Builders of model cars, boats, aircraft and small robots need an actuator that turns a control arm to a commanded angle and holds it there. We want a standard-size digital position servo with metal gears. It must drop into existing mounts, plug into existing receivers and accept existing arms. It works outdoors in rain and spray, is often stalled against a jammed linkage, and sits side by side with others.

We make small geared drives on our own lines. Our smallest reamers are for 2 mm shafts, and assembly has no time to adjust gear meshes by hand.

| Need | Target or limit |
|---|---|
| Volume | 30,000 a year |
| Stall torque at 6 V | 1.23 N m |
| Speed at 6 V | 500°/s |
| Lasting load | 2 kg on a 20 mm arm |
| Travel | 180° for pulses of 0.5 to 2.5 ms |
| Supply | 4.8 to 7.4 V |
| Free play at the output | 1.5° at most |
| Mounting opening | 41 × 20.5 mm in a 2 mm plate, lead fitted |
| Case width at any height | 20.5 mm at most |
| Depth below the plate | 30 mm at most |
| Mounting holes | four, 4.5 mm, at 48.5 × 10 mm |
| Arm connection | 25-tooth spline, 5.9 mm across, M3 screw |
| Lead | 300 mm, three-way JR-type plug, 2.54 mm pitch |
| Mass | 65 g at most |
| Water | works on after rain and spray; no formal rating |

The designer's answer:

**208 to 1 in a 20 mm width**

At stall, 1.23 N m on a 20 mm arm is a side force of 61.5 N at the spline. The lasting load is 2 × 9.81 × 0.02 = 0.39 N m, about a third of stall. So I need a motor that can stall briefly and live at a third of that.

The 30 mm below the plate limits the motor's length. Standing upright under the gears, a 17 × 20 mm can leads to a depth of 26.1 mm, screw heads included. A can 4 mm longer would need 30.1. I choose a coreless motor over an iron-cored one because the rotor's inertia counts at the output by the ratio squared, some 43,000 times, and a servo starts and stops all day.

The motor stalls at 9.4 mN m on 6 V. The controller holds the mean voltage to 5.7 V, and after bridge and lead I expect 8.5 mN m and 18,500 rpm. Speed allows a ratio of at most 18,500 × 6 / 500 = 222. Torque, at an assumed 70% efficiency, asks for at least 1.23 / (0.0085 × 0.7) = 207. I settle on 208:1.

Three stages would be simpler. With 3:1 in the last, the other two need 8.3:1 each. That is 92 teeth against 11, or a wheel of 27.6 mm at module 0.3, in a case that may be 20.5 wide. Four stages fit: 11:49, 11:49, 10:35 and 11:33, at modules 0.3, 0.3, 0.4 and 0.5. They run on three lines: the motor's, a centre axle and the output. The output wheel is 17.05 mm over its tips, and the cover's walls are scooped to clear it.

Tooth force grows along the train. At the wheels' pitch radii it is about 4.6, 19, 64 and 149 N. Divided by face width and module, that is 15, 35, 67 and 85 MPa. The first two wheels can therefore be brass. The third is 42CrMo4, hardened, and the output gear hardened stainless 420. The three gear pinions are case-hardened 16MnCr5, since their few teeth meet most often; the motor pinion, with 5 N on its teeth, is brass.

All the small gears are hobbed. On the three gear pinions the teeth run the full length. At one end they are turned down and pressed into a toothed hole in the wheel, so torque passes through teeth and not through friction. The first wheel is flat enough to blank from strip.

**A crowded output axis**

The output needs the spline, two bearings, the wheel, a stop and a position sensor on one line. The last mesh pushes with 149 / cos 20° = 159 N. With the arm's 61.5 N at the spline's top and the bearings 9.15 mm apart, the upper bearing takes up to 155 N and the lower 159 N. I buy an MR106ZZ (6 × 10 × 3, static rating 218 N) and an MR95 (5 × 9 × 2.5, 168 N).

The obvious place for the lower bearing is a housing on the deck below. But the first wheel passes 3.5 mm from the output axis, and a 9 mm seat cannot stand there. So I turn the bearing inside out: it sits in the output gear's hollow hub, on a slim spigot of the deck. At the spigot's shoulder, 159 N at 1.25 mm bends the 4.99 mm tube to 20 MPa. I estimate the peak in the nylon, with its notches, at 38 MPa, still to be tested. A flare, cut flat beside the first wheel, braces the foot.

A bought potentiometer hangs under the deck. Its shaft passes up through the spigot, and its flats, 2.04 mm across, press into a 2.00 socket in the output gear, so they leave no play. A steel pin in the wheel meets two ribs in the cover at 95° each way, 5° beyond the commanded travel. At stall it takes 1.23 / 0.00585 = 210 N.

With spline, teeth, hub and socket in one piece, the output gear suits metal injection moulding at this volume. Only the bearing and seal faces are ground, and the M3 hole is tapped.

**Fine teeth without hand setting**

Each mesh has 0.04 mm of backlash, which bears a centre error of 0.04 / (2 tan 20°) = 0.055 mm. I don't trust two mouldings to hold that unaided. The deck and top cover are moulded in PA6-GF30 with stock on their seats, then machined. The motor's 6.0 mm nose enters a 6.02 seat in the deck. Six guides on the deck enter lands in the cover with 0.01 mm of play a side.

Axles are bought hardened pins of 2 mm, the smallest size we can ream for. The centre one sees about 720 MPa in bending (89 N at the deck's bush × 6.35 mm to the last mesh) if the gear on it lends no stiffness, so a soft pin won't do. A bridge on the deck spans the motor pinion and holds the second axle; the second wheel is hollow and covers it.

**Heat and water**

At a third of stall the winding takes about 1 A through 1.85 Ω, or 1.9 W. In an all-nylon case that heat would stay round the can. I make the middle of the case from 6063 aluminium, with a cradle round the motor. Extrusion suits it, since cradle, screw channels and ribs all run straight through; only the ends, the lead notch and two threads are machined. Covers in aluminium too would weigh about twice as much as nylon ones, and the motor doesn't touch them.

A silicone gasket, 0.9 mm high, is squeezed to 0.7 at each end of the middle case. The top cover stops 0.1 mm short of the aluminium, so the screws clamp the deck and the seam cannot steal their force. An O-ring seals the shaft, one seals each case screw, and a silicone grommet grips the lead.

The board lies beside the motor. After 1 s of stall the controller drops to a third of the drive. Two wires run to the motor and three to the potentiometer; none crosses a moving joint.

**Building and opening it**

The first gear slides sideways under the bridge and its axle drops through. Motor and potentiometer are screwed to the deck, and this unit goes into the middle case. The upper gasket, second gear, output gear and third gear follow from above, then the upper bearing, shaft ring and top cover with two M1.6 screws. Turned over, the servo takes grommet, board, lower gasket and bottom cover, held by four long screws. For service the bottom cover comes off first, and the potentiometer wires have a loop that lets the board swing out.

**Against the brief**

- Volume: the moulds, extrusion and hobbing suit 30,000 a year. No axle or shaft is thinner than 2 mm, and no mesh is set by hand.
- Stall torque: 8.5 mN m × 208 × 0.7 = 1.24 N m. To be tested, because the efficiency is assumed and the margin is 1%.
- Speed: 18,500 rpm gives 533°/s unloaded. That is 7% in hand, before bearing drag and the start from rest. To be tested.
- Lasting load: 0.41 N m against 0.39, at the same assumed efficiency, but only with a cold winding. The 22 K of a 1 s stall adds 9% to its resistance, and a third of the drive then gives 0.38. Gear friction helps a standing arm, but I haven't worked out how much. The fall-back must be set higher, and its heat worked out. To be tested, together with the case temperature between two working servos.
- Travel: 190° between stops leaves room for the 180°, so met mechanically. The pulse range depends on the firmware, to be tested.
- Supply: missed, for want of a fuse. The voltage limit that keeps 7.4 V from raising the load is in the firmware, and is to be tested too. Stall draws about 2.9 A through a 3 A plug. If the firmware hangs or the bridge sticks in a stall, the current stays on and can start a fire. Before release the board therefore needs a slow fuse in the supply, which the model doesn't have. Its rating has to be found by trial. It must pass 2.9 A for a 1 s stall yet open in a stuck one before anything burns, although a winding 130 K warmer has half as much resistance again and draws only about 2 A. Nor may its own resistance use up the 1% in hand on stall torque.
- Free play: the teeth alone give 0.42°. With journals and bearings I estimate 1.1°. To be tested.
- Opening: the 20 mm width passes. Tilted in lead first, the length needs an estimated 40.98 of 41 mm, helped by the bevelled ends. That is less in hand than an extrusion's tolerance, so the fit isn't shown. The case must get shorter; larger bevels alone would gain little, because the screw heads need about 40.9 mm too. To be tested. A 3 mm plate would need the lead to bend.
- Case width 20 mm of 20.5, depth 26.1 mm of 30: met.
- Four 4.5 mm holes at 48.5 × 10 mm, 25-tooth spline of 5.9 mm, M3 thread, 300 mm lead and three-way JR-type plug at 2.54 mm: met as given.
- Mass: 64 g specified, from my piece-by-piece tally with the lead. To be tested, as that leaves only 1 g.
- Water: to be tested.

The weakest spot is the output bearings. A stall on a 10 mm arm loads them to 264 and 206 N, above their static ratings. There is no room for larger ones, so this stays open. On arms under about 17 mm, a stall takes the lower one past its rating. The buyer has yet to be asked whether such arms can be ruled out; if not, the output axis must be redrawn round larger bearings. The output teeth come next: I estimate 1,590 MPa of contact stress at stall, so they need a check against the limit of moulded 420, then a stall endurance test. The nylon spigot may also flex, letting the lower bearing move by about 0.05 mm at stall; I still have to work out what that does to the last mesh.

design.py (build123d, millimetres) builds the pieces and their assembly, and ends with product, the parts list, where each made piece names the folder of its shop programs. Its other words: bodies: what moves as one, the first standing still; joins: how the copies of a body hold; joints: a tree, each at 0 in the pose drawn; stops: copies that meet at the end of a range; couples: gears, screws, belts and cables; cables: drawn only; order: each copy with the way it comes from, and how far; show: about six seconds of the product at work; yearly: how many are made in a year; spec: the ratings, loads, sizes and flows of such a product; drives: what moves each axis; tools: tool points with their payload. Part 1 of 2:

FILE: design.py
"""Standard-size digital metal-gear servo: coreless motor, four spur stages, aluminium middle case."""

import functools
import math
from typing import NamedTuple

from build123d import *


# Case. Heights count from the underside of the bottom cover; the lead leaves at +x.
LENGTH, WIDTH, HEIGHT = 40.2, 20, 38.6
CORNER_R = 1.3
WALL = 1.3
DRAFT = 0.5
LOWER_SEAM, UPPER_SEAM = 3.7, 20.9
SEAM_GAP = 0.1  # the top cover's skirt stops short of the middle case, so that the screws clamp the deck
SLEEVE_H = UPPER_SEAM - SEAM_GAP - LOWER_SEAM
ROOM_L, ROOM_W = LENGTH - 2 * WALL, WIDTH - 2 * WALL
SLIP = 0.1  # play a side of the deck and the bottom cover in the middle case
LEAD_IN = 0.3

# Top cover
ARCH = [(-LENGTH / 2, 33.5), (3, 36.9), (LENGTH / 2, 34.6)]  # the shoulder: motor end, crown, lead end
SHOULDER_R = 0.4
ROOF_Z, ROOF_W, ROOF_X = 36.8, 17.4, -15.7  # the level roof: height, width, front edge
ROOF_FOOT_Z, ROOF_FOOT_W, ROOF_FOOT_X = 33, 19.2, -18.1
BOSS_D, BOSS_Z, BOSS_EDGE_R = 13.8, 37.6, 0.6
BOSS_STEP_D, BOSS_STEP_Z, BOSS_TOP_D = 10.4, 38.1, 9.2
LUG_Z, LUG_T, LUG_SPAN, LUG_W, LUG_R = 25.4, 2.5, 54.2, 17.6, 1.7
LUG_PITCH_X, LUG_PITCH_Y, LUG_HOLE_D, LUG_SLOT_W = 48.5, 10, 4.5, 2.6  # standard servo mounting pattern
RIB_W, RIB_L, RIB_ROOT_H, RIB_TIP_H = 1.4, 4, 1.9, 0.6
LABEL_L, LABEL_W, LABEL_T, LABEL_R, LABEL_X = 13.2, 15.2, 0.1, 0.6, -8.3

# Screws. They are driven to about 100 N (case) and 80 N (top), which puts 16 and 22 MPa on the nylon under their heads.
CASE_SCREW_X, CASE_SCREW_Y = 17.8, 7.7
CASE_SCREW_D, CASE_SCREW_L, CASE_HEAD_D, CASE_HEAD_H = 2, 28, 4.2, 1.2
CASE_THREAD_L, CASE_HOLE_D, CASE_PILOT_D, CASE_PILOT_TOP = 7, 2.2, 1.6, 31  # the shank is plain where it passes the seals
CHANNEL_R = 1.15
CORNER_RECESS_R, CORNER_RECESS_H = 2.8, 0.5
STAND = CASE_HEAD_H - CORNER_RECESS_H  # the servo stands on its four screw heads
TOP_SCREW_X, TOP_SCREW_Y, TOP_SCREW_Z = 3.9, 7.9, 35.7
TOP_SCREW_D, TOP_SCREW_L, TOP_HEAD_D, TOP_HEAD_H = 1.6, 18, 2.8, 0.9
TOP_RECESS_D, TOP_HOLE_D, TOP_PAD_D = 3.6, 1.8, 5.6
COLUMN_W, COLUMN_Y = 3.8, 7.7  # a column on each wall carries the top screw's pull down to the deck
TOP_TAP_DRILL, TOP_TAP_DEPTH, TOP_DRILL_DEPTH = 1.25, 4, 5
CASE_RING_BORE, CASE_RING_CORD, CASE_GLAND_D, CASE_GLAND_H = 1.9, 0.5, 3.1, 0.4  # the ring clings to its screw
CASE_SCREWS = [(i * CASE_SCREW_X, j * CASE_SCREW_Y) for i in (-1, 1) for j in (-1, 1)]
TOP_SCREWS = [(TOP_SCREW_X, j * TOP_SCREW_Y) for j in (-1, 1)]

# All rubber is drawn at its free size, into what squeezes it
# Seam seals: a gasket, moulded to the shape of the rebate at each end of the middle case
RIM, REBATE_H, REBATE_R = 0.4, 0.7, 1.1
REBATE_L, REBATE_W = LENGTH - 2 * RIM, WIDTH - 2 * RIM
GASKET_W, GASKET_H, GASKET_EDGE_R = 0.6, 0.9, 0.25  # squeezed 22%, it spreads to 0.7 and stays off the screw channels


# Teeth: each is thinned by BACKLASH; the pinions' tips are cut back to leave a land of 0.45 module
PRESSURE_ANGLE, SHIFT, PINION_ADDENDUM, BACKLASH = 20, 0.45, 0.85, 0.02


class Gear(NamedTuple):
    teeth: int
    module: float
    shift: float
    addendum: float = 1
    thinned: float = BACKLASH

    @property
    def pitch_r(self):
        return self.teeth * self.module / 2

    @property
    def tip_r(self):
        return self.pitch_r + self.module * (self.addendum + self.shift)

    @property
    def root_r(self):
        return self.pitch_r - self.module * (1.25 - self.shift)


# Gear train, 208:1
MOTOR_PINION, FIRST_WHEEL = Gear(11, 0.3, SHIFT, PINION_ADDENDUM), Gear(49, 0.3, -SHIFT)
FIRST_PINION, SECOND_WHEEL = Gear(11, 0.3, SHIFT, PINION_ADDENDUM), Gear(49, 0.3, -SHIFT)
SECOND_PINION, THIRD_WHEEL = Gear(10, 0.4, SHIFT, PINION_ADDENDUM), Gear(35, 0.4, -SHIFT)
THIRD_PINION, OUTPUT_WHEEL = Gear(11, 0.5, SHIFT, PINION_ADDENDUM), Gear(33, 0.5, -SHIFT)
OUTPUT_X = 10.3
CENTRE_X = OUTPUT_X - OUTPUT_WHEEL.pitch_r - THIRD_PINION.pitch_r
MOTOR_X = CENTRE_X - THIRD_WHEEL.pitch_r - SECOND_PINION.pitch_r
GEAR_GAP = 0.25  # round the output wheel
END_PLAY, EDGE = 0.1, 0.1
AXLE_D = 2  # the size of the smallest reamer
RUNNING_BORE, CLOSE_BORE, TIGHT_BORE = AXLE_D + 0.03, AXLE_D, AXLE_D - 0.02  # the axles are ground to h6
KNURL_D = AXLE_D + 0.04  # over the ridges of the motor shaft
CENTRE_AXLE_L, SECOND_AXLE_L, AXLE_TOP = 14, 10, 35.5
BRASS_GRIP, STEEL_GRIP = 0.04, 0.02  # a pinion's hard stub teeth are this much larger than the toothed hole of its wheel, and bite like a knurl

# Deck
DECK_UNDER, DECK_TOP = 21.2, 22.8
DECK_FOOT = UPPER_SEAM - REBATE_H
LIP_T, TONGUE_H, END_TONGUE_Y, END_TONGUE_L = 0.8, 1, 5.2, 1.8
BRIDGE_D, BRIDGE_ROOM_D, BRIDGE_CAP_D, BRIDGE_WINDOW_X = 8, 5.7, 5.6, 1.1
BRIDGE_CEILING, BRIDGE_WALL_TOP, BRIDGE_TOP = 24.8, 26.4, 28.3
SPIGOT_FOOT_D, SPIGOT_SHOULDER_D, SPIGOT_D, SPIGOT_BORE = 6.4, 5.8, 4.99, 3.2
FLARE_D, FLARE_TOP_D, FLARE_H, FLARE_DRAFT, FLARE_ROOT_R = 12, 7.2, 1.5, 3, 0.6  # a flare braces the spigot against the thrust of the last mesh
BUSH_D, BUSH_L, BUSH_FLANGE_D, BUSH_FLANGE_T, BUSH_HOLE_D, BUSH_BOSS_D = 4.04, 1.8, 5, 0.3, 4, 6.4  # the bushes are knurled
CEILING = 33.6  # underside of the top cover's bosses
BUSH_HOLE_TOP = AXLE_TOP + 2 * END_PLAY
CORNER_BOSS_R = 2

# Register: six guides on the deck enter the top cover before bearing and axles do; both sides are cut with the gear seats
REGISTER_L, REGISTER_W, REGISTER_PLAY = ROOM_L + 0.3, ROOM_W + 0.3, 0.01  # play a side
GUIDE_T, GUIDE_TOP, GUIDE_LEAD_IN = 1.4, 24.4, 0.4
END_GUIDE_L, SIDE_GUIDE_L, SIDE_GUIDE_X = 8, 3, 12.7
LAND_CUTTER_D, LAND_TOP = 3, GUIDE_TOP + 2 * END_PLAY
# each guide: the middle of its land in the cover, the way that it faces, its length
GUIDES = [*[((i * REGISTER_L / 2, 0), 90 - 90 * i, END_GUIDE_L) for i in (-1, 1)],
          *[((i * SIDE_GUIDE_X, j * REGISTER_W / 2), 90 * j, SIDE_GUIDE_L) for i in (-1, 1) for j in (-1, 1)]]

# Compound gears: the lower end and the length of each pinion, and the turned-down seat for its wheel
MOTOR_PINION_Z, MOTOR_PINION_L = 22.5, 2
FIRST_Z, FIRST_L, FIRST_SEAT_D, FIRST_SEAT_L, FIRST_FACE = DECK_TOP + BUSH_FLANGE_T + END_PLAY, 3.6, 3.6, 1.1, 1
STACK_TOP = CEILING - BUSH_FLANGE_T - END_PLAY
SECOND_Z, SECOND_SEAT_D, SECOND_SEAT_L, SECOND_FACE = BRIDGE_TOP + END_PLAY, 4.4, 1.9, 1.8
SECOND_L = STACK_TOP - SECOND_Z
HAT_D, HAT_BORE, HAT_H, HAT_CROWN_T = 10.4, 8.6, 5.6, 1.8
THIRD_Z, THIRD_SEAT_D, THIRD_SEAT_L, THIRD_FACE = FIRST_Z + FIRST_L + END_PLAY, 6, 2.4, 2.4
THIRD_L = STACK_TOP - THIRD_Z

# Output gear and its bearings
SPLINE_TEETH, SPLINE_D, SPLINE_ROOT_D, SPLINE_LAND = 25, 5.9, 5.3, 0.1  # the standard 25-tooth servo spline
SPLINE_FOOT, SPLINE_TOP = HEIGHT, 42.1
HORN_THREAD, HORN_TAP_DRILL, HORN_THREAD_DEPTH, HORN_DRILL_DEPTH = 3, 2.5, 5.5, 7  # M3 horn screw, depth
UPPER_BEARING, LOWER_BEARING = (6, 10, 3), (5, 9, 2.5)  # MR106ZZ and MR95: bore, outside, width
JOURNAL_D, HUB_SEAT_D = UPPER_BEARING[0] - 0.004, LOWER_BEARING[1] - 0.006  # ground: the upper bearing is pushed on by hand, the lower is a light press
HOUSING_D, HOUSING_RELIEF_D, SEAT_TOP = 12.6, 8.8, CEILING + UPPER_BEARING[2] + END_PLAY
OUTPUT_Z, HUB_D, HUB_RELIEF_D, WHEEL_Z, OUTPUT_FACE, NECK_D = 24.7, 10.2, 8.2, 26.9, 3.5, 7
RELIEF_H, ROOT_R, SOCKET_FLATS, SOCKET_DEPTH = 0.3, 0.3, 2, 2.5
SHAFT_RING_BORE, SHAFT_CORD, SHAFT_RING_Z = 5, 0.6, 37.85
GROOVE_D, GROOVE_W, SHAFT_HOLE_D = 5.08, 0.85, 6.1  # the ring lies in a groove of the shaft, and the cover's bore squeezes it 15%
SHAFT_MOUTH_D, SHAFT_MOUTH_ANGLE = 6.5, 20  # the lead-in for the ring
STOP_PIN_D, STOP_RIDGE_D, STOP_PIN_L, STOP_PIN_R = 2, 2.1, 6, 5.85  # the pin takes 210 N at stall
STOP_RIM_GAPS = 2  # tooth gaps on each side of the pin that are left full, as a rim round its hole; they never reach the mesh
STOP_RIB_T, STOP_RIB_Z, STOP_RIB_R = 3.2, 30.8, 5.2
TRAVEL = 95  # each way from neutral, to the stops; the controller turns back at 90

# Motor and potentiometer
MOTOR_D, MOTOR_L, MOTOR_CAP_D, MOTOR_CAP_L, MOTOR_NOSE_D, MOTOR_NOSE_L = 17, 20, 13, 1.5, 6, 1.2
MOTOR_SCREW_Y, MOTOR_SCREW_D, MOTOR_SCREW_L, MOTOR_HOLE_D, MOTOR_TAP_DEPTH = 6, 1.6, 4, 1.8, 3
MOTOR_PILOT_D, MOTOR_PILOT_TOP = MOTOR_NOSE_D + 0.02, DECK_TOP + 0.2  # the nose holds the centres of the first mesh to 0.01; its backlash bears 0.055
MOTOR_TAG_R, MOTOR_TAG_ANGLE, MOTOR_TAG_Z = 7.8, 45, 2.1
POT_W, POT_H, POT_PILOT_D, POT_PILOT_L, POT_SHAFT_D, POT_EAR_T = 10, 4.5, 4.2, 1.2, 3, 1
POT_FLATS = SOCKET_FLATS + 0.04  # the acetal flats are tight in the output gear's socket, and leave no play
POT_SEAT_D = POT_PILOT_D + 0.04  # the pilot sets the shaft in line with that socket
POT_SCREW_Y, POT_SCREW_D, POT_SCREW_L, POT_PILOT_HOLE, POT_POST_D = 6.9, 1.7, 5, 1.35, 3.4
POT_Z = DECK_UNDER - 2 * SLIP  # only its ears bear on the deck
POT_EAR_Z = POT_Z - POT_H
POT_TAGS, POT_TAG_L = [(x, -3.8) for x in (-2.6, 0, 2.6)], 2

# Middle case
CRADLE_D, CRADLE_WALL, CHANNEL_WALL, CHANNEL_SLIT, SCREW_RIB_D, SECTION_R = 17.2, 1.2, 1.1, 1.8, 3.4, 0.4
BOARD_RIB_X, BOARD_RIB_L, BOARD_RIB_Y = 15.2, 2, 7  # these two ribs and those of the top screws hold the board down

# Bottom cover, board and lead
FLOOR_T, BOTTOM_EDGE_R = 0.9, 0.3
END_BEVEL_L = 1  # the bevelled ends let the servo tilt, lead first, into a frame opening of 41 x 20.5
LIP_TOP, LIP_FROM_X = LOWER_SEAM + REBATE_H - SLIP, -4
BOARD_FROM_X, BOARD_TO_X, BOARD_W, BOARD_T = 0.4, 17.7, 15.3, 1
BOARD_TOP = LOWER_SEAM + REBATE_H
BOARD_Z = BOARD_TOP - BOARD_T
LEDGE_XS, LEDGE_L, LEDGE_REACH = (TOP_SCREW_X, BOARD_RIB_X), 2, 0.8
BEAD_W, BEAD_H, BEAD_CRUSH = 0.4, 0.15, 0.05  # a bead on each ledge is crushed by the board; it is drawn as moulded
WIRE_D, LEAD_L, LEAD_Z = 1.25, 300, 5.3
NOTCH_W, NOTCH_TOP = 5.8, 6.4
GROMMET_FLANGE, GROMMET_INSIDE, GROMMET_OUTSIDE = 0.6, 1.4, 0.4
GROMMET_SQUEEZE, GROMMET_BORE, GROMMET_WEB = 0.2, 1, 0.5  # it is larger than its notch and smaller than its wires
MOTOR_WIRE_D, MOTOR_PADS, MOTOR_PAD_HOLE = 0.8, [(1.8, j * 2.8) for j in (-1, 1)], 0.8
POT_WIRE_D, POT_PADS, POT_PAD_HOLE = 0.6, [(x, -5.2) for x in (12.2, 13.6, 15)], 0.6
POT_LOOP_R = 2
LEAD_PADS = [(16.2, j * 1.5) for j in (1, 0, -1)]  # ground, supply, signal
PLUG_L, PLUG_W, PLUG_T, PLUG_PITCH = 14, 7.9, 2.6, 2.54  # JR servo plug
LEAD_TURN_X, LEAD_TURN_R, LEAD_TURN_ANGLE, LEAD_BACK_Y = 38, 4, 42, 3.5
HANK_X, HANK_Y, HANK_TURNS, PLUG_X = 22, 16, 3, 6

UP = (Align.CENTER, Align.CENTER, Align.MIN)
DOWN = (Align.CENTER, Align.CENTER, Align.MAX)


def level(z):
    return Plane.XY.offset(z)


def tapered(plan, start, end, angle=DRAFT):
    """Prisms of the plan from height start to end; they narrow toward end by the draft angle."""
    way, prisms = (0, 0, end - start), []
    for face in plan.faces():
        with BuildPart() as prism:
            extrude(level(start) * face, amount=abs(end - start), dir=way)
            draft(prism.faces().filter_by(Axis.Z, reverse=True), Plane((0, 0, start), z_dir=way), angle)
        prisms.append(prism.part)
    return prisms


def polar(r, angle):
    return r * math.cos(math.radians(angle)), r * math.sin(math.radians(angle))


def half_section(points):
    """The (radius, z) outline of a round piece, ready to revolve about z."""
    with BuildSketch(Plane.XZ) as section:
        with BuildLine():
            Polyline(points, close=True)
        make_face()
    return section.sketch


def drill_point(d, angle=118):
    return d / 2 / math.tan(math.radians(angle / 2))


def bore_profile(d, z0, z1, mouth=EDGE):
    """A through hole with both mouths chamfered, from the top down."""
    return [(d / 2 + mouth, z1), (d / 2, z1 - mouth), (d / 2, z0 + mouth), (d / 2 + mouth, z0)]


def tooth_gaps(gear, grip=0):
    """The gaps between involute teeth; a tooth is centred on +x."""
    alpha = math.radians(PRESSURE_ANGLE)
    base_r = gear.pitch_r * math.cos(alpha)
    thickness = gear.module * (math.pi / 2 + 2 * gear.shift * math.tan(alpha)) - gear.thinned - grip
    involute = lambda a: math.tan(a) - a
    half_gap = lambda r: 180 / gear.teeth - math.degrees(thickness / (2 * gear.pitch_r) + involute(alpha) - involute(math.acos(min(1, base_r / r))))
    start, end = max(base_r, gear.root_r), gear.tip_r + 0.02
    with BuildSketch() as gap:
        with BuildLine():
            for side in (-1, 1):
                ThreePointArc([polar(r, side * half_gap(r)) for r in (start, (start + end) / 2, end)])
                if start > gear.root_r:
                    Line(polar(gear.root_r, side * half_gap(start)), polar(start, side * half_gap(start)))
            ThreePointArc([polar(gear.root_r, side * half_gap(start)) for side in (-1, 0, 1)])
            Polyline(polar(end, -half_gap(end)), (end + gear.module, 0), polar(end, half_gap(end)))
        make_face()
    return Sketch([turn * gap.face() for turn in PolarLocations(0, gear.teeth, start_angle=180 / gear.teeth).local_locations])


def toothed_hole(pinion, seat_d, grip):
    """The hole in a wheel that grips the stub teeth of its pinion."""
    gaps = tooth_gaps(pinion, grip)
    with BuildSketch() as hole:
        Circle((seat_d - grip) / 2)
        add(gaps, mode=Mode.SUBTRACT)
        Circle(pinion.root_r + pinion.module / 4)
    return hole.sketch


def case_outline():
    with BuildSketch() as outline:
        RectangleRounded(LENGTH, WIDTH, CORNER_R)
    return outline.sketch


def corner_blocks(r):
    """A block in each corner of the case, rounded to r about the case screw."""
    reach = 4
    with BuildSketch() as blocks:
        with Locations([(x + math.copysign(reach - r, x), y + math.copysign(reach - r, y)) for x, y in CASE_SCREWS]):
            RectangleRounded(2 * reach, 2 * reach, r)
    return blocks.sketch


def spigot_outline():
    """What fits inside the case walls and clears the four case screws."""
    notches = corner_blocks(CHANNEL_R)
    with BuildSketch() as outline:
        Rectangle(ROOM_L - 2 * SLIP, ROOM_W - 2 * SLIP)
        add(notches, mode=Mode.SUBTRACT)
    return outline.sketch


def tongues():
    """Six tongues that locate the deck or the bottom cover in the middle case."""
    x, y = ROOM_L / 2 - SLIP - LIP_T / 2, ROOM_W / 2 - SLIP - LIP_T / 2
    with BuildSketch() as sketch:
        with Locations((OUTPUT_X, y), (OUTPUT_X, -y)):
            Rectangle(7, LIP_T)
        with Locations((-x, END_TONGUE_Y), (-x, -END_TONGUE_Y)):
            Rectangle(LIP_T, END_TONGUE_L)
        with Locations((x, 4.4), (x, -4.4)):
            Rectangle(LIP_T, 1.1)
    return sketch.sketch


def under_arch(drop):
    """Side view of all that lies under the shoulder, lowered by drop."""
    arch = [(x, z - drop) for x, z in ARCH]
    with BuildSketch(Plane.XZ) as side:
        with BuildLine():
            ThreePointArc(arch)
            Polyline(arch[-1], (LENGTH, LUG_Z), (LENGTH, 0), (-LENGTH, 0), (-LENGTH, LUG_Z), arch[0])
        make_face()
    return side.sketch


def roof_block(inset):
    """The level roof with its bevelled flanks; it runs out into the crown of the shoulder."""
    end = ARCH[1][0]
    with BuildPart() as roof:
        for z, width, front in ((ROOF_FOOT_Z, ROOF_FOOT_W, ROOF_FOOT_X), (ROOF_Z, ROOF_W, ROOF_X)):
            with BuildSketch(level(z - inset)):
                with Locations(((front + inset + end) / 2, 0)):
                    RectangleRounded(end - front - inset, width - 2 * inset, 0.5)
        loft(ruled=True)
    return roof.part


@functools.cache
def top_cover_skin():
    """The outside of the top cover; its mould parts at the underside of the lugs."""
    arch, roof = under_arch(0), roof_block(0)
    boss_r, foot = BOSS_D / 2, ROOF_FOOT_Z
    with BuildPart() as boss:
        revolve(half_section([(0, foot), (boss_r + 0.2, foot), (boss_r, BOSS_Z), (BOSS_STEP_D / 2, BOSS_STEP_Z), (BOSS_TOP_D / 2, HEIGHT), (0, HEIGHT)]), Axis.Z)
        fillet(boss.edges().filter_by(GeomType.CIRCLE).filter_by(lambda e: abs(e.radius - boss_r) < 0.01), BOSS_EDGE_R)
    with BuildPart() as lugs:
        with BuildSketch(level(LUG_Z)) as plan:
            RectangleRounded(LUG_SPAN, LUG_W, LUG_R)
            with GridLocations(LUG_PITCH_X, LUG_PITCH_Y, 2, 2):
                Circle(LUG_HOLE_D / 2, mode=Mode.SUBTRACT)
            with GridLocations(LUG_SPAN, LUG_PITCH_Y, 2, 2):
                Rectangle(LUG_SPAN - LUG_PITCH_X, LUG_SLOT_W, mode=Mode.SUBTRACT)
            fillet([v for v in plan.vertices() if abs(abs(abs(v.Y) - LUG_PITCH_Y / 2) - LUG_SLOT_W / 2) < 0.01], 0.3)
        extrude(amount=LUG_T)
        fillet(lugs.faces().sort_by(Axis.Z)[-1].edges(), 0.2)
        top, root, tip = LUG_Z + LUG_T, LENGTH / 2 - WALL, LENGTH / 2 + RIB_L
        slope = (RIB_ROOT_H - RIB_TIP_H) / RIB_L
        with BuildSketch(Plane.XZ):
            with BuildLine():
                Polyline((root, top), (tip, top), (tip, top + RIB_TIP_H), (root, top + RIB_ROOT_H + slope * WALL), close=True)
            make_face()
            mirror(about=Plane.YZ)
        extrude(amount=RIB_W / 2, both=True)
    with BuildPart() as skin:
        add(tapered(case_outline(), LUG_Z, HEIGHT))
        extrude(arch, amount=WIDTH, both=True, mode=Mode.INTERSECT)
        fillet(skin.edges().filter_by(lambda e: e.bounding_box().min.Z > ROOF_FOOT_Z), SHOULDER_R)
        add(tapered(case_outline(), LUG_Z, UPPER_SEAM))
        add([roof, lugs.part])
        with Locations((OUTPUT_X, 0)):
            add(boss.part)
        # the top screws sit in recesses that open to the sides
        with BuildSketch(level(TOP_SCREW_Z)):
            for x, y in TOP_SCREWS:
                with Locations((x, y + math.copysign(TOP_RECESS_D / 2, y))):
                    SlotCenterToCenter(TOP_RECESS_D, TOP_RECESS_D, rotation=90)
        extrude(amount=HEIGHT - TOP_SCREW_Z, mode=Mode.SUBTRACT)
    return skin.part


@functools.cache
def top_cover_room(stock=0):
    """The inside of the top cover; its seats and the lands of the register are moulded with stock and cut in one holding"""
    arch, roof, lean = under_arch(WALL), roof_block(WALL), math.tan(math.radians(DRAFT))
    stop_angle = TRAVEL + math.degrees(math.asin(STOP_PIN_D / 2 / STOP_PIN_R))
    seat_r, seal_r, bush_r = UPPER_BEARING[1] / 2 - stock, SHAFT_HOLE_D / 2 - stock, BUSH_HOLE_D / 2 - stock
    seal_mouth, pin_top = SEAT_TOP + RELIEF_H - END_PLAY, WHEEL_Z + STOP_PIN_L + 2 * END_PLAY
    seal_foot = seal_mouth + (SHAFT_MOUTH_D / 2 - seal_r) / math.tan(math.radians(SHAFT_MOUTH_ANGLE))
    with BuildSketch() as mouth:
        RectangleRounded(ROOM_L, ROOM_W, 0.5)
    with BuildSketch() as stop_ribs:
        for side in (-1, 1):
            with Locations(Location((OUTPUT_X, 0), side * stop_angle)):
                with Locations((STOP_RIB_R, side * (STOP_RIB_T / 2 + (pin_top - STOP_RIB_Z) * lean))):
                    Rectangle(WIDTH / 2, STOP_RIB_T, align=(Align.MIN, Align.CENTER))
    with BuildSketch() as columns:
        with Locations([(x, math.copysign((COLUMN_Y + WIDTH / 2) / 2, y)) for x, y in TOP_SCREWS]):
            Rectangle(COLUMN_W, WIDTH / 2 - COLUMN_Y)
    with BuildPart() as room:
        add(tapered(mouth.sketch, UPPER_SEAM, HEIGHT))
        extrude(arch, amount=WIDTH, both=True, mode=Mode.INTERSECT)
        add(roof)
        # corner bosses take the case screws and press the deck down
        add(tapered(corner_blocks(CORNER_BOSS_R), DECK_TOP, HEIGHT, -DRAFT), mode=Mode.SUBTRACT)
        add(tapered(columns.sketch, DECK_TOP, HEIGHT, -DRAFT), mode=Mode.SUBTRACT)
        # the walls are scooped for the output wheel
        with Locations((OUTPUT_X, 0, UPPER_SEAM)):
            scoop_r = OUTPUT_WHEEL.tip_r + GEAR_GAP
            Cone(scoop_r + (WHEEL_Z - UPPER_SEAM) * lean, scoop_r - (pin_top - WHEEL_Z) * lean, pin_top - UPPER_SEAM, align=UP)
        # bearing housing, bush bosses and pads under the top screws
        with BuildSketch(level(CEILING)):
            with Locations((OUTPUT_X, 0)):
                Circle(HOUSING_D / 2)
            with Locations((CENTRE_X, 0), (MOTOR_X, 0)):
                Circle(BUSH_BOSS_D / 2)
            with Locations(((MOTOR_X + OUTPUT_X) / 2, 0)):
                Rectangle(OUTPUT_X - MOTOR_X, WALL)
            with Locations(TOP_SCREWS):
                Circle(TOP_PAD_D / 2)
        extrude(amount=HEIGHT - CEILING, mode=Mode.SUBTRACT)
        # two ribs stop the output's pin
        add(tapered(stop_ribs.sketch, STOP_RIB_Z, ROOF_Z, -DRAFT), mode=Mode.SUBTRACT)
        # lands for the deck's guides
        if not stock:
            with BuildSketch(level(UPPER_SEAM)):
                for middle, way, length in GUIDES:
                    with Locations(Location(middle, way) * Pos(-LAND_CUTTER_D / 2, 0)):
                        SlotCenterToCenter(length, LAND_CUTTER_D, rotation=90)
            extrude(amount=LAND_TOP - UPPER_SEAM)
        # bearing seat, relief for its inner ring, lead-in and bore for the shaft ring
        seat = [(0, CEILING), (UPPER_BEARING[1] / 2 + LEAD_IN, CEILING), (seat_r, CEILING + LEAD_IN + stock), (seat_r, SEAT_TOP), (HOUSING_RELIEF_D / 2, SEAT_TOP),
                (HOUSING_RELIEF_D / 2, seal_mouth), (SHAFT_MOUTH_D / 2, seal_mouth), (seal_r, seal_foot), (seal_r, HEIGHT), (0, HEIGHT)]
        revolve(Pos(OUTPUT_X, 0) * half_section(seat), Axis((OUTPUT_X, 0, 0), (0, 0, 1)))
        with Locations((CENTRE_X, 0, CEILING), (MOTOR_X, 0, CEILING)):
            Cylinder(bush_r, BUSH_HOLE_TOP - CEILING, align=UP)
            Cone(BUSH_HOLE_D / 2 + 0.2, bush_r, 0.2 + stock, align=UP)
        with Locations([(x, y, UPPER_SEAM) for x, y in TOP_SCREWS]):
            Cone(TOP_HOLE_D / 2 + 0.2, TOP_HOLE_D / 2, TOP_SCREW_Z - UPPER_SEAM, align=UP)
        with Locations([(x, y, DECK_TOP) for x, y in CASE_SCREWS]):
            Cone(CHANNEL_R, CASE_HOLE_D / 2, DECK_TOP - UPPER_SEAM, align=DOWN)
            Cone(CASE_PILOT_D / 2 + 0.04, CASE_PILOT_D / 2 - 0.04, CASE_PILOT_TOP - DECK_TOP, align=UP)
            Cone(CASE_SCREW_D / 2, CASE_PILOT_D / 2, LEAD_IN, align=UP)
    return room.part


def make_top_cover(stock=0):
    skin, room = top_cover_skin(), top_cover_room(stock)
    with BuildPart() as cover:
        add(skin)
        add(room, mode=Mode.SUBTRACT)
    return cover.part


def make_label():
    with BuildPart() as label:
        with BuildSketch():
            RectangleRounded(LABEL_L, LABEL_W, LABEL_R)
        extrude(amount=LABEL_T)
    return label.part


def sleeve_section(cradle_d=CRADLE_D):
    """The extruded section: motor cradle, electronics bay, four screw channels and four ribs, inside"""
    with BuildSketch() as bay:
        with Locations(((MOTOR_X + ROOM_L / 2) / 2, 0)):
            RectangleRounded(ROOM_L / 2 - MOTOR_X, ROOM_W, CHANNEL_R)
        with Locations((MOTOR_X, 0)):
            Circle(CRADLE_D / 2 + CRADLE_WALL, mode=Mode.SUBTRACT)
        fillet(bay.vertices().group_by(Axis.X)[0], 1)
        with Locations(TOP_SCREWS):
            Circle(SCREW_RIB_D / 2, mode=Mode.SUBTRACT)
        with Locations([(BOARD_RIB_X, j * ROOM_W / 2) for j in (-1, 1)]):
            RectangleRounded(BOARD_RIB_L, ROOM_W - 2 * BOARD_RIB_Y, SECTION_R, mode=Mode.SUBTRACT)
        for x, y in CASE_SCREWS[2:]:
            with Locations((x, y)):
                Circle(CHANNEL_R + CHANNEL_WALL, mode=Mode.SUBTRACT)
                Circle(CHANNEL_R)
            with Locations(Location((x, y), math.copysign(135, -y))):
                Rectangle(4, CHANNEL_SLIT, align=(Align.MIN, Align.CENTER))
    with BuildSketch() as cradle:
        with Locations((MOTOR_X, 0)):
            Circle(cradle_d / 2)
        with Locations((-ROOM_L / 2, 0)):
            Rectangle(ROOM_L / 2 - CASE_SCREW_X + CHANNEL_R, 2 * CASE_SCREW_Y, align=(Align.MIN, Align.CENTER))
        with Locations(CASE_SCREWS[:2]):
            Circle(CHANNEL_R)
        fillet([v for v in cradle.vertices() if abs(v.X + CASE_SCREW_X - CHANNEL_R) < 0.01 and abs(v.Y) < CASE_SCREW_Y - 0.1], SECTION_R / 2)
    with BuildSketch() as section:
        add(case_outline())
        add([bay.sketch, cradle.sketch], mode=Mode.SUBTRACT)
    return section.sketch


def make_middle_case():
    section, floor = sleeve_section(), DECK_FOOT - LOWER_SEAM
    with BuildPart() as sleeve:
        extrude(section, amount=SLEEVE_H)
        with BuildSketch(level(0), level(floor)):
            RectangleRounded(REBATE_L, REBATE_W, REBATE_R)
        extrude(amount=REBATE_H, mode=Mode.SUBTRACT)
        with Locations((LENGTH / 2, 0)):
            Box(4 * WALL, NOTCH_W, NOTCH_TOP - LOWER_SEAM, align=UP, mode=Mode.SUBTRACT)
        with Locations([(x, y, floor) for x, y in TOP_SCREWS]):
            Cylinder(TOP_SCREW_D / 2, TOP_TAP_DEPTH, align=DOWN, mode=Mode.SUBTRACT)
            Cylinder(TOP_TAP_DRILL / 2, TOP_DRILL_DEPTH, align=DOWN, mode=Mode.SUBTRACT)
    return sleeve.part


def bridge_room():
    """The room for the motor pinion under the deck's bridge."""
    with BuildPart() as room:
        with Locations((MOTOR_X, 0, DECK_TOP)):
            Cone(BRIDGE_ROOM_D / 2, BRIDGE_CAP_D / 2, BRIDGE_CEILING - DECK_TOP, align=UP)
    return room.part


def make_gear_deck(stock=0):
    """The plate between motor and gears; its seats and guides are moulded with stock and milled"""
    outline, locators, pinion_room = spigot_outline(), tongues(), bridge_room()
    bearing_r, spigot_top = SPIGOT_D / 2 + stock, OUTPUT_Z + LOWER_BEARING[2]
    post_z, axle_foot = POT_EAR_Z + POT_EAR_T, AXLE_TOP - SECOND_AXLE_L
    with BuildPart() as bridge:
        with BuildSketch(level(DECK_TOP)):
            Circle(BRIDGE_D / 2)
        extrude(amount=BRIDGE_WALL_TOP - DECK_TOP, taper=2 * DRAFT)
        split(bisect_by=Plane((BRIDGE_WINDOW_X, 0, DECK_TOP), z_dir=(1, 0, math.tan(math.radians(3)))), keep=Keep.BOTTOM)
        with BuildSketch(level(BRIDGE_CEILING)):
            Circle(BRIDGE_CAP_D / 2)
        extrude(amount=BRIDGE_TOP - BRIDGE_CEILING, taper=5)
        with Locations((0, 0, BRIDGE_TOP)):
            Cylinder(TIGHT_BORE / 2 - stock, BRIDGE_TOP - axle_foot, align=DOWN, mode=Mode.SUBTRACT)
            Cone(TIGHT_BORE / 2 - stock, TIGHT_BORE / 2 + 0.2, 0.2 + stock, align=DOWN, mode=Mode.SUBTRACT)
    with BuildPart() as flare:
        Cone(FLARE_D / 2, FLARE_TOP_D / 2, FLARE_H, align=UP)
        split(bisect_by=Plane((-SPIGOT_FOOT_D / 2, 0, 0), z_dir=(1, 0, -math.tan(math.radians(FLARE_DRAFT)))), keep=Keep.TOP)
    # a guide is drawn facing +x, with its land at x = 0
    face_x = stock - REGISTER_PLAY
    with BuildSketch(Plane.XZ) as guide:
        Polygon((-GUIDE_T, DECK_TOP), (face_x, DECK_TOP), (face_x, GUIDE_TOP - GUIDE_LEAD_IN - stock), (-REGISTER_PLAY - GUIDE_LEAD_IN, GUIDE_TOP), (-GUIDE_T, GUIDE_TOP), align=None)
    with BuildPart() as deck:
        extrude(level(DECK_FOOT) * outline, amount=DECK_TOP - DECK_FOOT)
        # the underside is hollowed to a rim, which breaks off round the motor, and a pad at each screw
        with BuildSketch(level(DECK_FOOT)):
            Rectangle(ROOM_L - 2 * (SLIP + LIP_T), ROOM_W - 2 * (SLIP + LIP_T))
            with Locations((MOTOR_X, 0)):
                Rectangle(2 * (LIP_FROM_X - MOTOR_X), WIDTH)
                Rectangle(WIDTH, 8.8)
            add(corner_blocks(CHANNEL_R + LIP_T), mode=Mode.SUBTRACT)
            with Locations(TOP_SCREWS):
                Circle(COLUMN_W / 2, mode=Mode.SUBTRACT)
        extrude(amount=DECK_UNDER - DECK_FOOT, mode=Mode.SUBTRACT)
        extrude(level(DECK_FOOT - TONGUE_H) * locators, amount=TONGUE_H)
        with BuildSketch(level(DECK_FOOT)):
            for x, y in TOP_SCREWS:
                with Locations((x, y + math.copysign(1, y))):
                    SlotCenterToCenter(2, TOP_HOLE_D + 2 * SLIP, rotation=90)
        extrude(amount=DECK_TOP - DECK_FOOT, mode=Mode.SUBTRACT)
        for middle, way, length in GUIDES:
            extrude(Location(middle, way) * guide.sketch, amount=length / 2, both=True)
        # posts for the potentiometer
        posts = [(OUTPUT_X, j * POT_SCREW_Y, post_z) for j in (-1, 1)]
        with Locations(posts):
            Cone(POT_POST_D / 2 - 0.1, POT_POST_D / 2, DECK_UNDER - post_z, align=UP)
            Cylinder(POT_PILOT_HOLE / 2, POT_SCREW_L - POT_EAR_T + 0.5, align=UP, mode=Mode.SUBTRACT)
        # the bridge over the motor pinion carries the second axle
        with Locations((MOTOR_X, 0)):
            add(bridge.part)
        add(pinion_room, mode=Mode.SUBTRACT)
        # the spigot of the lower bearing stands in a flare, which is flat where the first wheel slides in
        with Locations((OUTPUT_X, 0, DECK_TOP)):
            add(flare.part)
        fillet(deck.edges().sort_by_distance((OUTPUT_X - SPIGOT_FOOT_D / 2, 0, DECK_TOP))[0], FLARE_ROOT_R)
        spigot = [(0, DECK_TOP), (SPIGOT_FOOT_D / 2, DECK_TOP), (SPIGOT_SHOULDER_D / 2, OUTPUT_Z), (bearing_r, OUTPUT_Z), (bearing_r, spigot_top - 0.2 - stock), (SPIGOT_D / 2 - 0.2, spigot_top), (0, spigot_top)]
        revolve(Pos(OUTPUT_X, 0) * half_section(spigot), Axis((OUTPUT_X, 0, 0), (0, 0, 1)))
        with Locations((OUTPUT_X, 0, DECK_UNDER)):
            Cone(SPIGOT_BORE / 2 + 0.1, SPIGOT_BORE / 2, spigot_top - DECK_UNDER, align=UP, mode=Mode.SUBTRACT)
            Cylinder(POT_SEAT_D / 2 - stock, POT_PILOT_L, align=UP, mode=Mode.SUBTRACT)
            Cone(POT_SEAT_D / 2 + LEAD_IN, POT_SEAT_D / 2 - stock, LEAD_IN + stock, align=UP, mode=Mode.SUBTRACT)
        with BuildSketch(level(DECK_UNDER)):
            with Locations([(MOTOR_X, j * MOTOR_SCREW_Y) for j in (-1, 1)]):
                Circle(MOTOR_HOLE_D / 2)
            with Locations((CENTRE_X, 0)):
                Circle(BUSH_HOLE_D / 2 - stock)
        extrude(amount=DECK_TOP - DECK_UNDER, mode=Mode.SUBTRACT)
        with Locations((MOTOR_X, 0, DECK_UNDER)):
            Cylinder(MOTOR_PILOT_D / 2 - stock, (DECK_TOP if stock else MOTOR_PILOT_TOP) - DECK_UNDER, align=UP, mode=Mode.SUBTRACT)
            Cone(MOTOR_PILOT_D / 2 + LEAD_IN, MOTOR_PILOT_D / 2 - stock, LEAD_IN + stock, align=UP, mode=Mode.SUBTRACT)
    return deck.part


def bottom_cover_room():
    """The inside of the bottom cover, with screw bosses and ledges for the board"""
    bosses, ledge_top = corner_blocks(CORNER_BOSS_R + 0.1), BOARD_Z + BEAD_CRUSH - BEAD_H
    bay_x, bay_y = ROOM_L / 2 - SLIP - LIP_T, ROOM_W / 2 - SLIP - LIP_T
    with BuildSketch() as mouth:
        with Locations((-ROOM_L / 2, 0)):
            Rectangle(ROOM_L / 2 + LIP_FROM_X, ROOM_W, align=(Align.MIN, Align.CENTER))
        with Locations((LIP_FROM_X, 0)):
            Rectangle(bay_x - LIP_FROM_X, 2 * bay_y, align=(Align.MIN, Align.CENTER))
    # ribs under the end tongues, and two nibs that keep the board off the motor
    with BuildSketch() as ribs:
        with Locations([(-ROOM_L / 2, j * END_TONGUE_Y) for j in (-1, 1)]):
            Rectangle(2 * (LIP_T + SLIP), END_TONGUE_L)
        with Locations([(BOARD_FROM_X - EDGE - LIP_T / 2, j * bay_y) for j in (-1, 1)]):
            Rectangle(LIP_T, 2 * LEDGE_REACH)
    with BuildPart() as room:
        add(tapered(mouth.sketch, LIP_TOP, FLOOR_T))
        add(tapered(bosses, LIP_TOP, FLOOR_T, -DRAFT), mode=Mode.SUBTRACT)
        add(tapered(ribs.sketch, LIP_TOP, FLOOR_T, -DRAFT), mode=Mode.SUBTRACT)
        with Locations(CASE_SCREWS):
            Cylinder(CORNER_RECESS_R + FLOOR_T, CORNER_RECESS_H + FLOOR_T, align=UP, mode=Mode.SUBTRACT)
        with Locations([(x, j * bay_y) for x in LEDGE_XS for j in (-1, 1)]):
            Box(LEDGE_L, 2 * LEDGE_REACH, ledge_top, align=UP, mode=Mode.SUBTRACT)
            Box(BEAD_W, 2 * LEDGE_REACH, ledge_top + BEAD_H, align=UP, mode=Mode.SUBTRACT)
    return room.part


def make_bottom_cover():
    outline, locators, room = spigot_outline(), tongues(), bottom_cover_room()
    with BuildPart() as cover:
        add(tapered(case_outline(), LOWER_SEAM, 0, 2 * DRAFT))
        fillet(cover.faces().sort_by(Axis.Z)[0].edges(), BOTTOM_EDGE_R)
        with BuildSketch(Plane.XZ):
            Polygon((LENGTH / 2 - END_BEVEL_L, 0), (LENGTH / 2, 0), (LENGTH / 2, CORNER_RECESS_H), align=None)
            mirror(about=Plane.YZ)
        extrude(amount=WIDTH / 2, both=True, mode=Mode.SUBTRACT)
        with Locations(CASE_SCREWS):
            Cylinder(CORNER_RECESS_R, CORNER_RECESS_H, align=UP, mode=Mode.SUBTRACT)
        extrude(level(LOWER_SEAM) * outline, amount=LIP_TOP - LOWER_SEAM)
        add(room, mode=Mode.SUBTRACT)
        extrude(level(LIP_TOP) * locators, amount=TONGUE_H)
        with Locations([(x, y, CORNER_RECESS_H) for x, y in CASE_SCREWS]):
            Cylinder(CASE_HOLE_D / 2, LOWER_SEAM, align=UP, mode=Mode.SUBTRACT)
            Cylinder(CASE_GLAND_D / 2, CASE_GLAND_H, align=UP, mode=Mode.SUBTRACT)
    return cover.part


def lead_hole():
    """The way of the flat lead through the grommet: a round seat for each wire, and the web between them."""
    with BuildSketch() as hole:
        with GridLocations(WIRE_D, 0, 3, 1):
            Circle(GROMMET_BORE / 2)
        Rectangle(2 * WIRE_D, GROMMET_WEB)
    return hole.sketch


def make_grommet():
    """Fills the notch of the middle case and grips the flat lead; the origin is on the lead, at the outer wall"""
    foot, ledge, top = LOWER_SEAM - LEAD_Z, LIP_TOP - LEAD_Z, NOTCH_TOP - LEAD_Z
    wide, inner = NOTCH_W + 2 * GROMMET_FLANGE, -WALL - GROMMET_INSIDE
    neck_w, neck_top, hole = NOTCH_W + 2 * GROMMET_SQUEEZE, top + GROMMET_SQUEEZE, lead_hole()
    corner = (Align.MIN, Align.CENTER, Align.MIN)
    with BuildPart() as grommet:
        with Locations((inner, 0, ledge)):
            Box(GROMMET_INSIDE, wide, top + GROMMET_FLANGE - ledge, align=corner)
            Box(-inner, neck_w, neck_top - ledge, align=corner)
        with Locations((-RIM, 0, foot)):
            Box(RIM, neck_w, neck_top - foot, align=corner)
        with BuildSketch(Plane.YZ):
            with Locations((0, foot)):
                Rectangle(wide, top + GROMMET_FLANGE - foot, align=(Align.CENTER, Align.MIN))
        extrude(amount=GROMMET_OUTSIDE)
        chamfer(grommet.faces().sort_by(Axis.X)[-1].edges(), LEAD_IN)
        extrude(Plane.YZ * hole, amount=-inner, both=True, mode=Mode.SUBTRACT)
    return grommet.part


def make_seam_ring():
    """A gasket with the outline of the rebate, so that it lies against the rim by itself; z = 0 is its middle"""
    with BuildPart() as gasket:
        with BuildSketch():
            RectangleRounded(REBATE_L, REBATE_W, REBATE_R)
            RectangleRounded(REBATE_L - 2 * GASKET_W, REBATE_W - 2 * GASKET_W, REBATE_R - GASKET_W, mode=Mode.SUBTRACT)
        extrude(amount=GASKET_H / 2, both=True)
        fillet([edge for face in gasket.faces().filter_by(Axis.Z) for edge in face.edges()], GASKET_EDGE_R)
    return gasket.part


def disc_profile(r, length):
    """A plain round blank with broken edges, from z = 0 up."""
    return [(r - EDGE, 0), (r, EDGE), (r, length - EDGE), (r - EDGE, length)]


def pinion_profile(gear, length, seat_d, seat_l):
    """The blank of a pinion, from its seat end at z = 0."""
    return [(seat_d / 2 - EDGE, 0), (seat_d / 2, EDGE), (seat_d / 2, seat_l), (gear.tip_r, seat_l), (gear.tip_r, length - EDGE), (gear.tip_r - EDGE, length)]


def pinion(gear, profile, bore):
    length = profile[-1][1]
    with BuildPart() as piece:
        revolve(half_section(profile + bore_profile(bore, 0, length)), Axis.Z)
        extrude(tooth_gaps(gear), amount=length, mode=Mode.SUBTRACT)
    return piece.part


def wheel(gear, profile, face, its_pinion, seat_d, grip):
    gaps, hole = tooth_gaps(gear), toothed_hole(its_pinion, seat_d, grip)
    with BuildPart() as piece:
        revolve(half_section(profile), Axis.Z)
        extrude(gaps, amount=face, mode=Mode.SUBTRACT)
        extrude(hole, amount=max(z for _, z in profile), mode=Mode.SUBTRACT)
    return piece.part


def make_motor_pinion():
    return pinion(MOTOR_PINION, disc_profile(MOTOR_PINION.tip_r, MOTOR_PINION_L), CLOSE_BORE)


def make_first_pinion():
    return pinion(FIRST_PINION, pinion_profile(FIRST_PINION, FIRST_L, FIRST_SEAT_D, FIRST_SEAT_L), RUNNING_BORE)


def make_second_pinion():
    return pinion(SECOND_PINION, pinion_profile(SECOND_PINION, SECOND_L, SECOND_SEAT_D, SECOND_SEAT_L), RUNNING_BORE)


def make_third_pinion():
    return pinion(THIRD_PINION, pinion_profile(THIRD_PINION, THIRD_L, THIRD_SEAT_D, THIRD_SEAT_L), RUNNING_BORE)


def make_first_wheel():
    return wheel(FIRST_WHEEL, [(0, 0), (FIRST_WHEEL.tip_r, 0), (FIRST_WHEEL.tip_r, FIRST_FACE), (0, FIRST_FACE)], FIRST_FACE, FIRST_PINION, FIRST_SEAT_D, BRASS_GRIP)


def hat_profile():
    """The outside of the second wheel, from its open end at z = 0."""
    return [*disc_profile(SECOND_WHEEL.tip_r, SECOND_FACE), (HAT_D / 2, SECOND_FACE), (HAT_D / 2, HAT_H - LEAD_IN), (HAT_D / 2 - LEAD_IN, HAT_H)]


def make_second_wheel():
    """Hollow like a hat, so that it covers the deck's bridge."""
    hollow = [(0, HAT_H), (0, HAT_H - HAT_CROWN_T), (HAT_BORE / 2, HAT_H - HAT_CROWN_T), (HAT_BORE / 2, 0)]
    return wheel(SECOND_WHEEL, hat_profile() + hollow, SECOND_FACE, SECOND_PINION, SECOND_SEAT_D, BRASS_GRIP)


def make_third_wheel():
    return wheel(THIRD_WHEEL, [(0, 0), *disc_profile(THIRD_WHEEL.tip_r, THIRD_FACE), (0, THIRD_FACE)], THIRD_FACE, THIRD_PINION, THIRD_SEAT_D, STEEL_GRIP)


def shaft_profile():
    """What is ground on the output gear's shaft: journal, land, and the groove of the shaft ring; z = 0 is the hub's end."""
    shoulder, land, ring, foot = (z - OUTPUT_Z for z in (CEILING, SEAT_TOP, SHAFT_RING_Z, SPLINE_FOOT))
    groove = [(SPLINE_D / 2, ring - GROOVE_W / 2), (GROOVE_D / 2, ring - GROOVE_W / 2), (GROOVE_D / 2, ring + GROOVE_W / 2), (SPLINE_D / 2, ring + GROOVE_W / 2)]
    return [(JOURNAL_D / 2, shoulder), (JOURNAL_D / 2, land - END_PLAY), (SPLINE_D / 2, land + END_PLAY), *groove, (SPLINE_D / 2, foot)]


def spline_outline():
    """The corners of the spline's straight-sided teeth."""
    pitch, tip, root = 360 / SPLINE_TEETH, math.degrees(SPLINE_LAND / SPLINE_D), math.degrees(SPLINE_LAND / SPLINE_ROOT_D)
    tooth = [(SPLINE_D, -tip), (SPLINE_D, tip), (SPLINE_ROOT_D, pitch / 2 - root), (SPLINE_ROOT_D, pitch / 2 + root)]
    return [polar(d / 2, k * pitch + angle) for k in range(SPLINE_TEETH) for d, angle in tooth]


def output_gear(shaft, seat_d, horn_hole):
    """Hub, wheel, neck and spline as the mould shapes them, round a shaft profile, a seat for the lower bearing and a hole for the horn screw."""
    under, shoulder, foot, top = (z - OUTPUT_Z for z in (WHEEL_Z, CEILING, SPLINE_FOOT, SPLINE_TOP))
    over, depth, lean = under + OUTPUT_FACE, LOWER_BEARING[2], math.tan(math.radians(DRAFT))
    ceiling, neck_foot_r, spline_r = depth + RELIEF_H, NECK_D / 2 + lean * (shoulder - over), SPLINE_D / 2
    outside = [(HUB_D / 2 - EDGE, 0), (HUB_D / 2, EDGE), (HUB_D / 2, under), (OUTPUT_WHEEL.tip_r, under), (OUTPUT_WHEEL.tip_r, over), (neck_foot_r, over), (NECK_D / 2, shoulder)]
    seat = [(0, ceiling), (HUB_RELIEF_D / 2, ceiling), (HUB_RELIEF_D / 2, depth), (seat_d / 2, depth), (seat_d / 2, 0.2 + (HUB_SEAT_D - seat_d) / 2), (HUB_SEAT_D / 2 + 0.2, 0)]
    teeth = Sketch(tooth_gaps(OUTPUT_WHEEL).faces().sort_by(Axis.X)[:-2 * STOP_RIM_GAPS])
    with BuildPart() as spline:
        with BuildSketch(level(foot)):
            Polygon(spline_outline(), align=None)
        with BuildSketch(level(top)):
            Polygon(spline_outline(), align=None)
            scale(by=1 - lean * (top - foot) / spline_r, about=(0, 0, 0))
        loft(ruled=True)
        revolve(half_section([(spline_r - LEAD_IN, top), (NECK_D / 2, top), (NECK_D / 2, top - LEAD_IN - NECK_D / 2 + spline_r)]), Axis.Z, mode=Mode.SUBTRACT)
    with BuildPart() as gear:
        revolve(half_section(outside + shaft + [(0, foot)] + seat), Axis.Z)
        fillet(gear.edges().filter_by(GeomType.CIRCLE).filter_by(lambda e: math.isclose(e.radius, neck_foot_r)), ROOT_R)
        extrude(level(under) * teeth, amount=OUTPUT_FACE, mode=Mode.SUBTRACT)
        add(spline.part)
        revolve(half_section([(0, top), *horn_hole]), Axis.Z, mode=Mode.SUBTRACT)
        # a socket with two flats drives the potentiometer; its mouth turns the shaft into line
        with BuildSketch(level(ceiling)):
            Circle(POT_SHAFT_D / 2)
            Rectangle(POT_SHAFT_D, SOCKET_FLATS, mode=Mode.INTERSECT)
        extrude(amount=SOCKET_DEPTH, mode=Mode.SUBTRACT)
        chamfer(gear.faces().filter_by(Axis.Z).filter_by_position(Axis.Z, ceiling - EDGE, ceiling + EDGE)[0].inner_wires()[0].edges(), LEAD_IN)
        with Locations((STOP_PIN_R, 0, under)):
            Cylinder(STOP_PIN_D / 2, OUTPUT_FACE, align=UP, mode=Mode.SUBTRACT)
    return gear.part

def make_output_gear():
    top = SPLINE_TOP - OUTPUT_Z
    thread_r, drill_r, drilled = HORN_THREAD / 2, HORN_TAP_DRILL / 2, top - HORN_DRILL_DEPTH
    horn_hole = [(thread_r + 0.2, top), (thread_r, top - 0.2), (thread_r, top - HORN_THREAD_DEPTH), (drill_r, top - HORN_THREAD_DEPTH), (drill_r, drilled), (0, drilled - drill_point(HORN_TAP_DRILL))]
    return output_gear(shaft_profile(), HUB_SEAT_D, horn_hole)


def bush_profile():
    """A flanged bush, from the flange's face at z = 0."""
    return [(BUSH_FLANGE_D / 2, 0), (BUSH_FLANGE_D / 2, BUSH_FLANGE_T), (BUSH_D / 2, BUSH_FLANGE_T), (BUSH_D / 2, BUSH_L - LEAD_IN), (BUSH_D / 2 - EDGE, BUSH_L)]


def bush(bore):
    with BuildPart() as piece:
        revolve(half_section(bush_profile() + bore_profile(bore, 0, BUSH_L)), Axis.Z)
    return piece.part


def make_cover_bush():
    return bush(CLOSE_BORE)


def make_deck_bush():
    return bush(CLOSE_BORE)


def board_outline():
    notches = corner_blocks(CORNER_BOSS_R + 0.25)
    with BuildSketch() as outline:
        with Locations(((BOARD_FROM_X + BOARD_TO_X) / 2, 0)):
            Rectangle(BOARD_TO_X - BOARD_FROM_X, BOARD_W)
        add(notches, mode=Mode.SUBTRACT)
    return outline.sketch


def make_control_board():
    """The bare board"""
    outline = board_outline()
    with BuildPart() as board:
        extrude(outline, amount=BOARD_T)
        for pads, d in ((MOTOR_PADS, MOTOR_PAD_HOLE), (POT_PADS, POT_PAD_HOLE)):
            with Locations(pads):
                Cylinder(d / 2, BOARD_T, align=UP, mode=Mode.SUBTRACT)
    return board.part


# Bought parts


def make_motor_can():
    """Steel can, fixed magnet and brush cap of the coreless motor; the front face is at z = 0."""
    r, bore, back, front = MOTOR_D / 2, RUNNING_BORE / 2, -MOTOR_L + MOTOR_CAP_L, -MOTOR_TAP_DEPTH - 0.4
    outside = [(bore, MOTOR_NOSE_L), (MOTOR_NOSE_D / 2 - EDGE, MOTOR_NOSE_L), (MOTOR_NOSE_D / 2, MOTOR_NOSE_L - EDGE), (MOTOR_NOSE_D / 2, 0), (r - LEAD_IN, 0), (r, -LEAD_IN),
               (r, back + 0.5), (r - 0.5, back), (MOTOR_CAP_D / 2, back), (MOTOR_CAP_D / 2, -MOTOR_L), (0, -MOTOR_L)]
    inside = [(0, back - 0.5), (bore, back - 0.5), (bore, back + 1), (r - 0.9, back + 1), (r - 0.9, front), (r - 2.1, front), (r - 2.1, back + 3), (bore, back + 3)]
    with BuildPart() as can:
        revolve(half_section(outside + inside), Axis.Z)
        with Locations([(0, j * MOTOR_SCREW_Y) for j in (-1, 1)]):
            Cylinder(MOTOR_SCREW_D / 2, MOTOR_TAP_DEPTH, align=DOWN, mode=Mode.SUBTRACT)
        with Locations((0, 0, MOTOR_TAG_Z - DECK_UNDER)):
            with PolarLocations(MOTOR_TAG_R, 2, start_angle=-MOTOR_TAG_ANGLE, angular_range=4 * MOTOR_TAG_ANGLE):
                Box(2, 1.4, 0.3, align=(Align.MAX, Align.CENTER, Align.CENTER))
    return can.part


def make_motor_rotor():
    """The shaft, knurled for the pinion, with its cup of copper winding."""
    r, back, tip = MOTOR_D / 2, -MOTOR_L + MOTOR_CAP_L, MOTOR_PINION_Z + MOTOR_PINION_L - DECK_UNDER
    shaft_r, rim, knurl = AXLE_D / 2, -MOTOR_TAP_DEPTH - 1, tip - MOTOR_PINION_L
    with BuildPart() as rotor:
        revolve(half_section([(0, back - 0.45), (shaft_r, back - 0.45), (shaft_r, back + 1.5), (r - 1.2, back + 1.5), (r - 1.2, rim), (r - 1.8, rim), (r - 1.8, back + 2.5), (2, back + 2.5),
                              (2, back + 2.95), (shaft_r, back + 2.95), (shaft_r, knurl), (KNURL_D / 2, knurl), (KNURL_D / 2, tip - 0.2), (shaft_r - 0.2, tip), (0, tip)]), Axis.Z)
    return rotor.part


def make_potentiometer_body():
    """The front face is at z = 0; two ears take the screws, three tags the wires."""
    with BuildPart() as body:
        with BuildSketch(level(-POT_H)):
            RectangleRounded(POT_W, POT_W, 1.5)
        extrude(amount=POT_H)
        with BuildSketch(level(-POT_H)):
            SlotCenterToCenter(2 * POT_SCREW_Y, 3.2, rotation=90)
            with Locations([(0, j * POT_SCREW_Y) for j in (-1, 1)]):
                Circle(POT_SCREW_D / 2 + 0.1, mode=Mode.SUBTRACT)
        extrude(amount=POT_EAR_T)
        Cylinder(POT_PILOT_D / 2, POT_PILOT_L, align=UP)
        with Locations([(x, y, -POT_H) for x, y in POT_TAGS]):
            Box(0.9, 0.3, POT_TAG_L, align=DOWN)
        with Locations((0, 0, -POT_H + 1)):
            Cylinder(POT_SHAFT_D / 2 + 0.02, 2 * POT_H, align=UP, mode=Mode.SUBTRACT)
            Cylinder(3.6, 1.1, align=UP, mode=Mode.SUBTRACT)
    return body.part


def make_potentiometer_shaft():
    """Wiper disc and shaft; its two flats, chamfered at the tip, are pressed into the socket of the output gear."""
    foot, flats = -POT_H + 1.05, OUTPUT_Z + LOWER_BEARING[2] - POT_Z
    tip = flats + SOCKET_DEPTH
    with BuildPart() as shaft:
        with Locations((0, 0, foot)):
            Cylinder(3.4, 1, align=UP)
            Cylinder(POT_SHAFT_D / 2, tip - foot, align=UP)
        with Locations([(0, j * (POT_FLATS + POT_SHAFT_D) / 2, flats) for j in (-1, 1)]):
            Box(POT_SHAFT_D, POT_SHAFT_D, tip, align=UP, mode=Mode.SUBTRACT)
        chamfer(shaft.faces().sort_by(Axis.Z)[-1].edges(), LEAD_IN)
    return shaft.part


def bearing_ring(size, outer):
    bore, outside, width = size
    land, split_r, c = outside / 2 - 0.45, bore / 2 + 0.45, 0.1
    if outer:
        points = [(split_r + 0.02, 0.2), (land, 0.2), (land, 0), (outside / 2 - c, 0), (outside / 2, c)]
    else:
        points = [(split_r, 0), (bore / 2 + c, 0), (bore / 2, c)]
    with BuildPart() as ring:
        revolve(half_section(points + [(r, width - z) for r, z in reversed(points)]), Axis.Z)
    return ring.part


def pin(d, length):
    with BuildPart() as piece:
        Cylinder(d / 2, length, align=UP)
        chamfer(piece.edges().filter_by(GeomType.CIRCLE), 0.15)
    return piece.part


def make_stop_pin():
    """A pin that is grooved over half its length; the three ridges that grip the wheel are drawn all round"""
    r, ridge_r, grooved = STOP_PIN_D / 2, STOP_RIDGE_D / 2, STOP_PIN_L / 2
    with BuildPart() as piece:
        revolve(half_section([(0, 0), (r - 0.15, 0), (ridge_r, LEAD_IN), (ridge_r, grooved), (r, grooved), (r, STOP_PIN_L - 0.15), (r - 0.15, STOP_PIN_L), (0, STOP_PIN_L)]), Axis.Z)
    return piece.part


def pan_screw(d, length, head_d, head_h, point, dome=0.55):
    """A pan head screw with a cross recess; the head bears on z = 0."""
    with BuildPart() as screw:
        Cylinder(head_d / 2, head_h, align=UP)
        fillet(screw.edges().sort_by(Axis.Z)[-1], dome * head_h)
        revolve(half_section([(0, 0), (d / 2, 0), (d / 2, point - length), (0.3 * d, -length), (0, -length)]), Axis.Z)
        for plane in (Plane.XZ, Plane.YZ):
            with BuildSketch(plane):
                Polygon((-0.3 * head_d, head_h), (-0.1 * head_d, 0.25 * head_h), (0.1 * head_d, 0.25 * head_h), (0.3 * head_d, head_h), align=None)
            extrude(amount=0.06 * head_d, both=True, mode=Mode.SUBTRACT)
    return screw.part


def o_ring(bore, cord):
    with BuildPart() as ring:
        Torus((bore + cord) / 2, cord / 2)
    return ring.part


def make_plug():
    """Three-way socket, keyed by two bevels; the wires enter at x = 0, and the crimped contacts are left out"""
    with BuildPart() as plug:
        Box(PLUG_L, PLUG_W, PLUG_T, align=(Align.MAX, Align.CENTER, Align.MIN))
        chamfer(plug.edges().filter_by(Axis.X).group_by(Axis.Z)[-1], 0.7)
        for y in (-PLUG_PITCH, 0, PLUG_PITCH):
            with Locations((-PLUG_L, y, PLUG_T / 2)):
                Box(12, 0.9, 0.9, mode=Mode.SUBTRACT)
            with Locations((0, y, PLUG_T / 2)):
                Box(4, 1.6, 1.6, mode=Mode.SUBTRACT)
            with Locations((-0.6 * PLUG_L, y, 0)):
                Box(4, 1.6, 0.8, mode=Mode.SUBTRACT)
    return plug.part


def at(x, y, z):
    """A place in the case, as the servo stands on the floor."""
    return [x, y, z + STAND]


def place(x, y, z, inverted=False):
    return Location(at(x, y, z), (180 if inverted else 0, 0, 0))


def wire(d, colour, way):
    return {"d": d, "finish": f"{colour} plastic", "through": [["frame", list(point), list(heading)] for point, heading in way]}
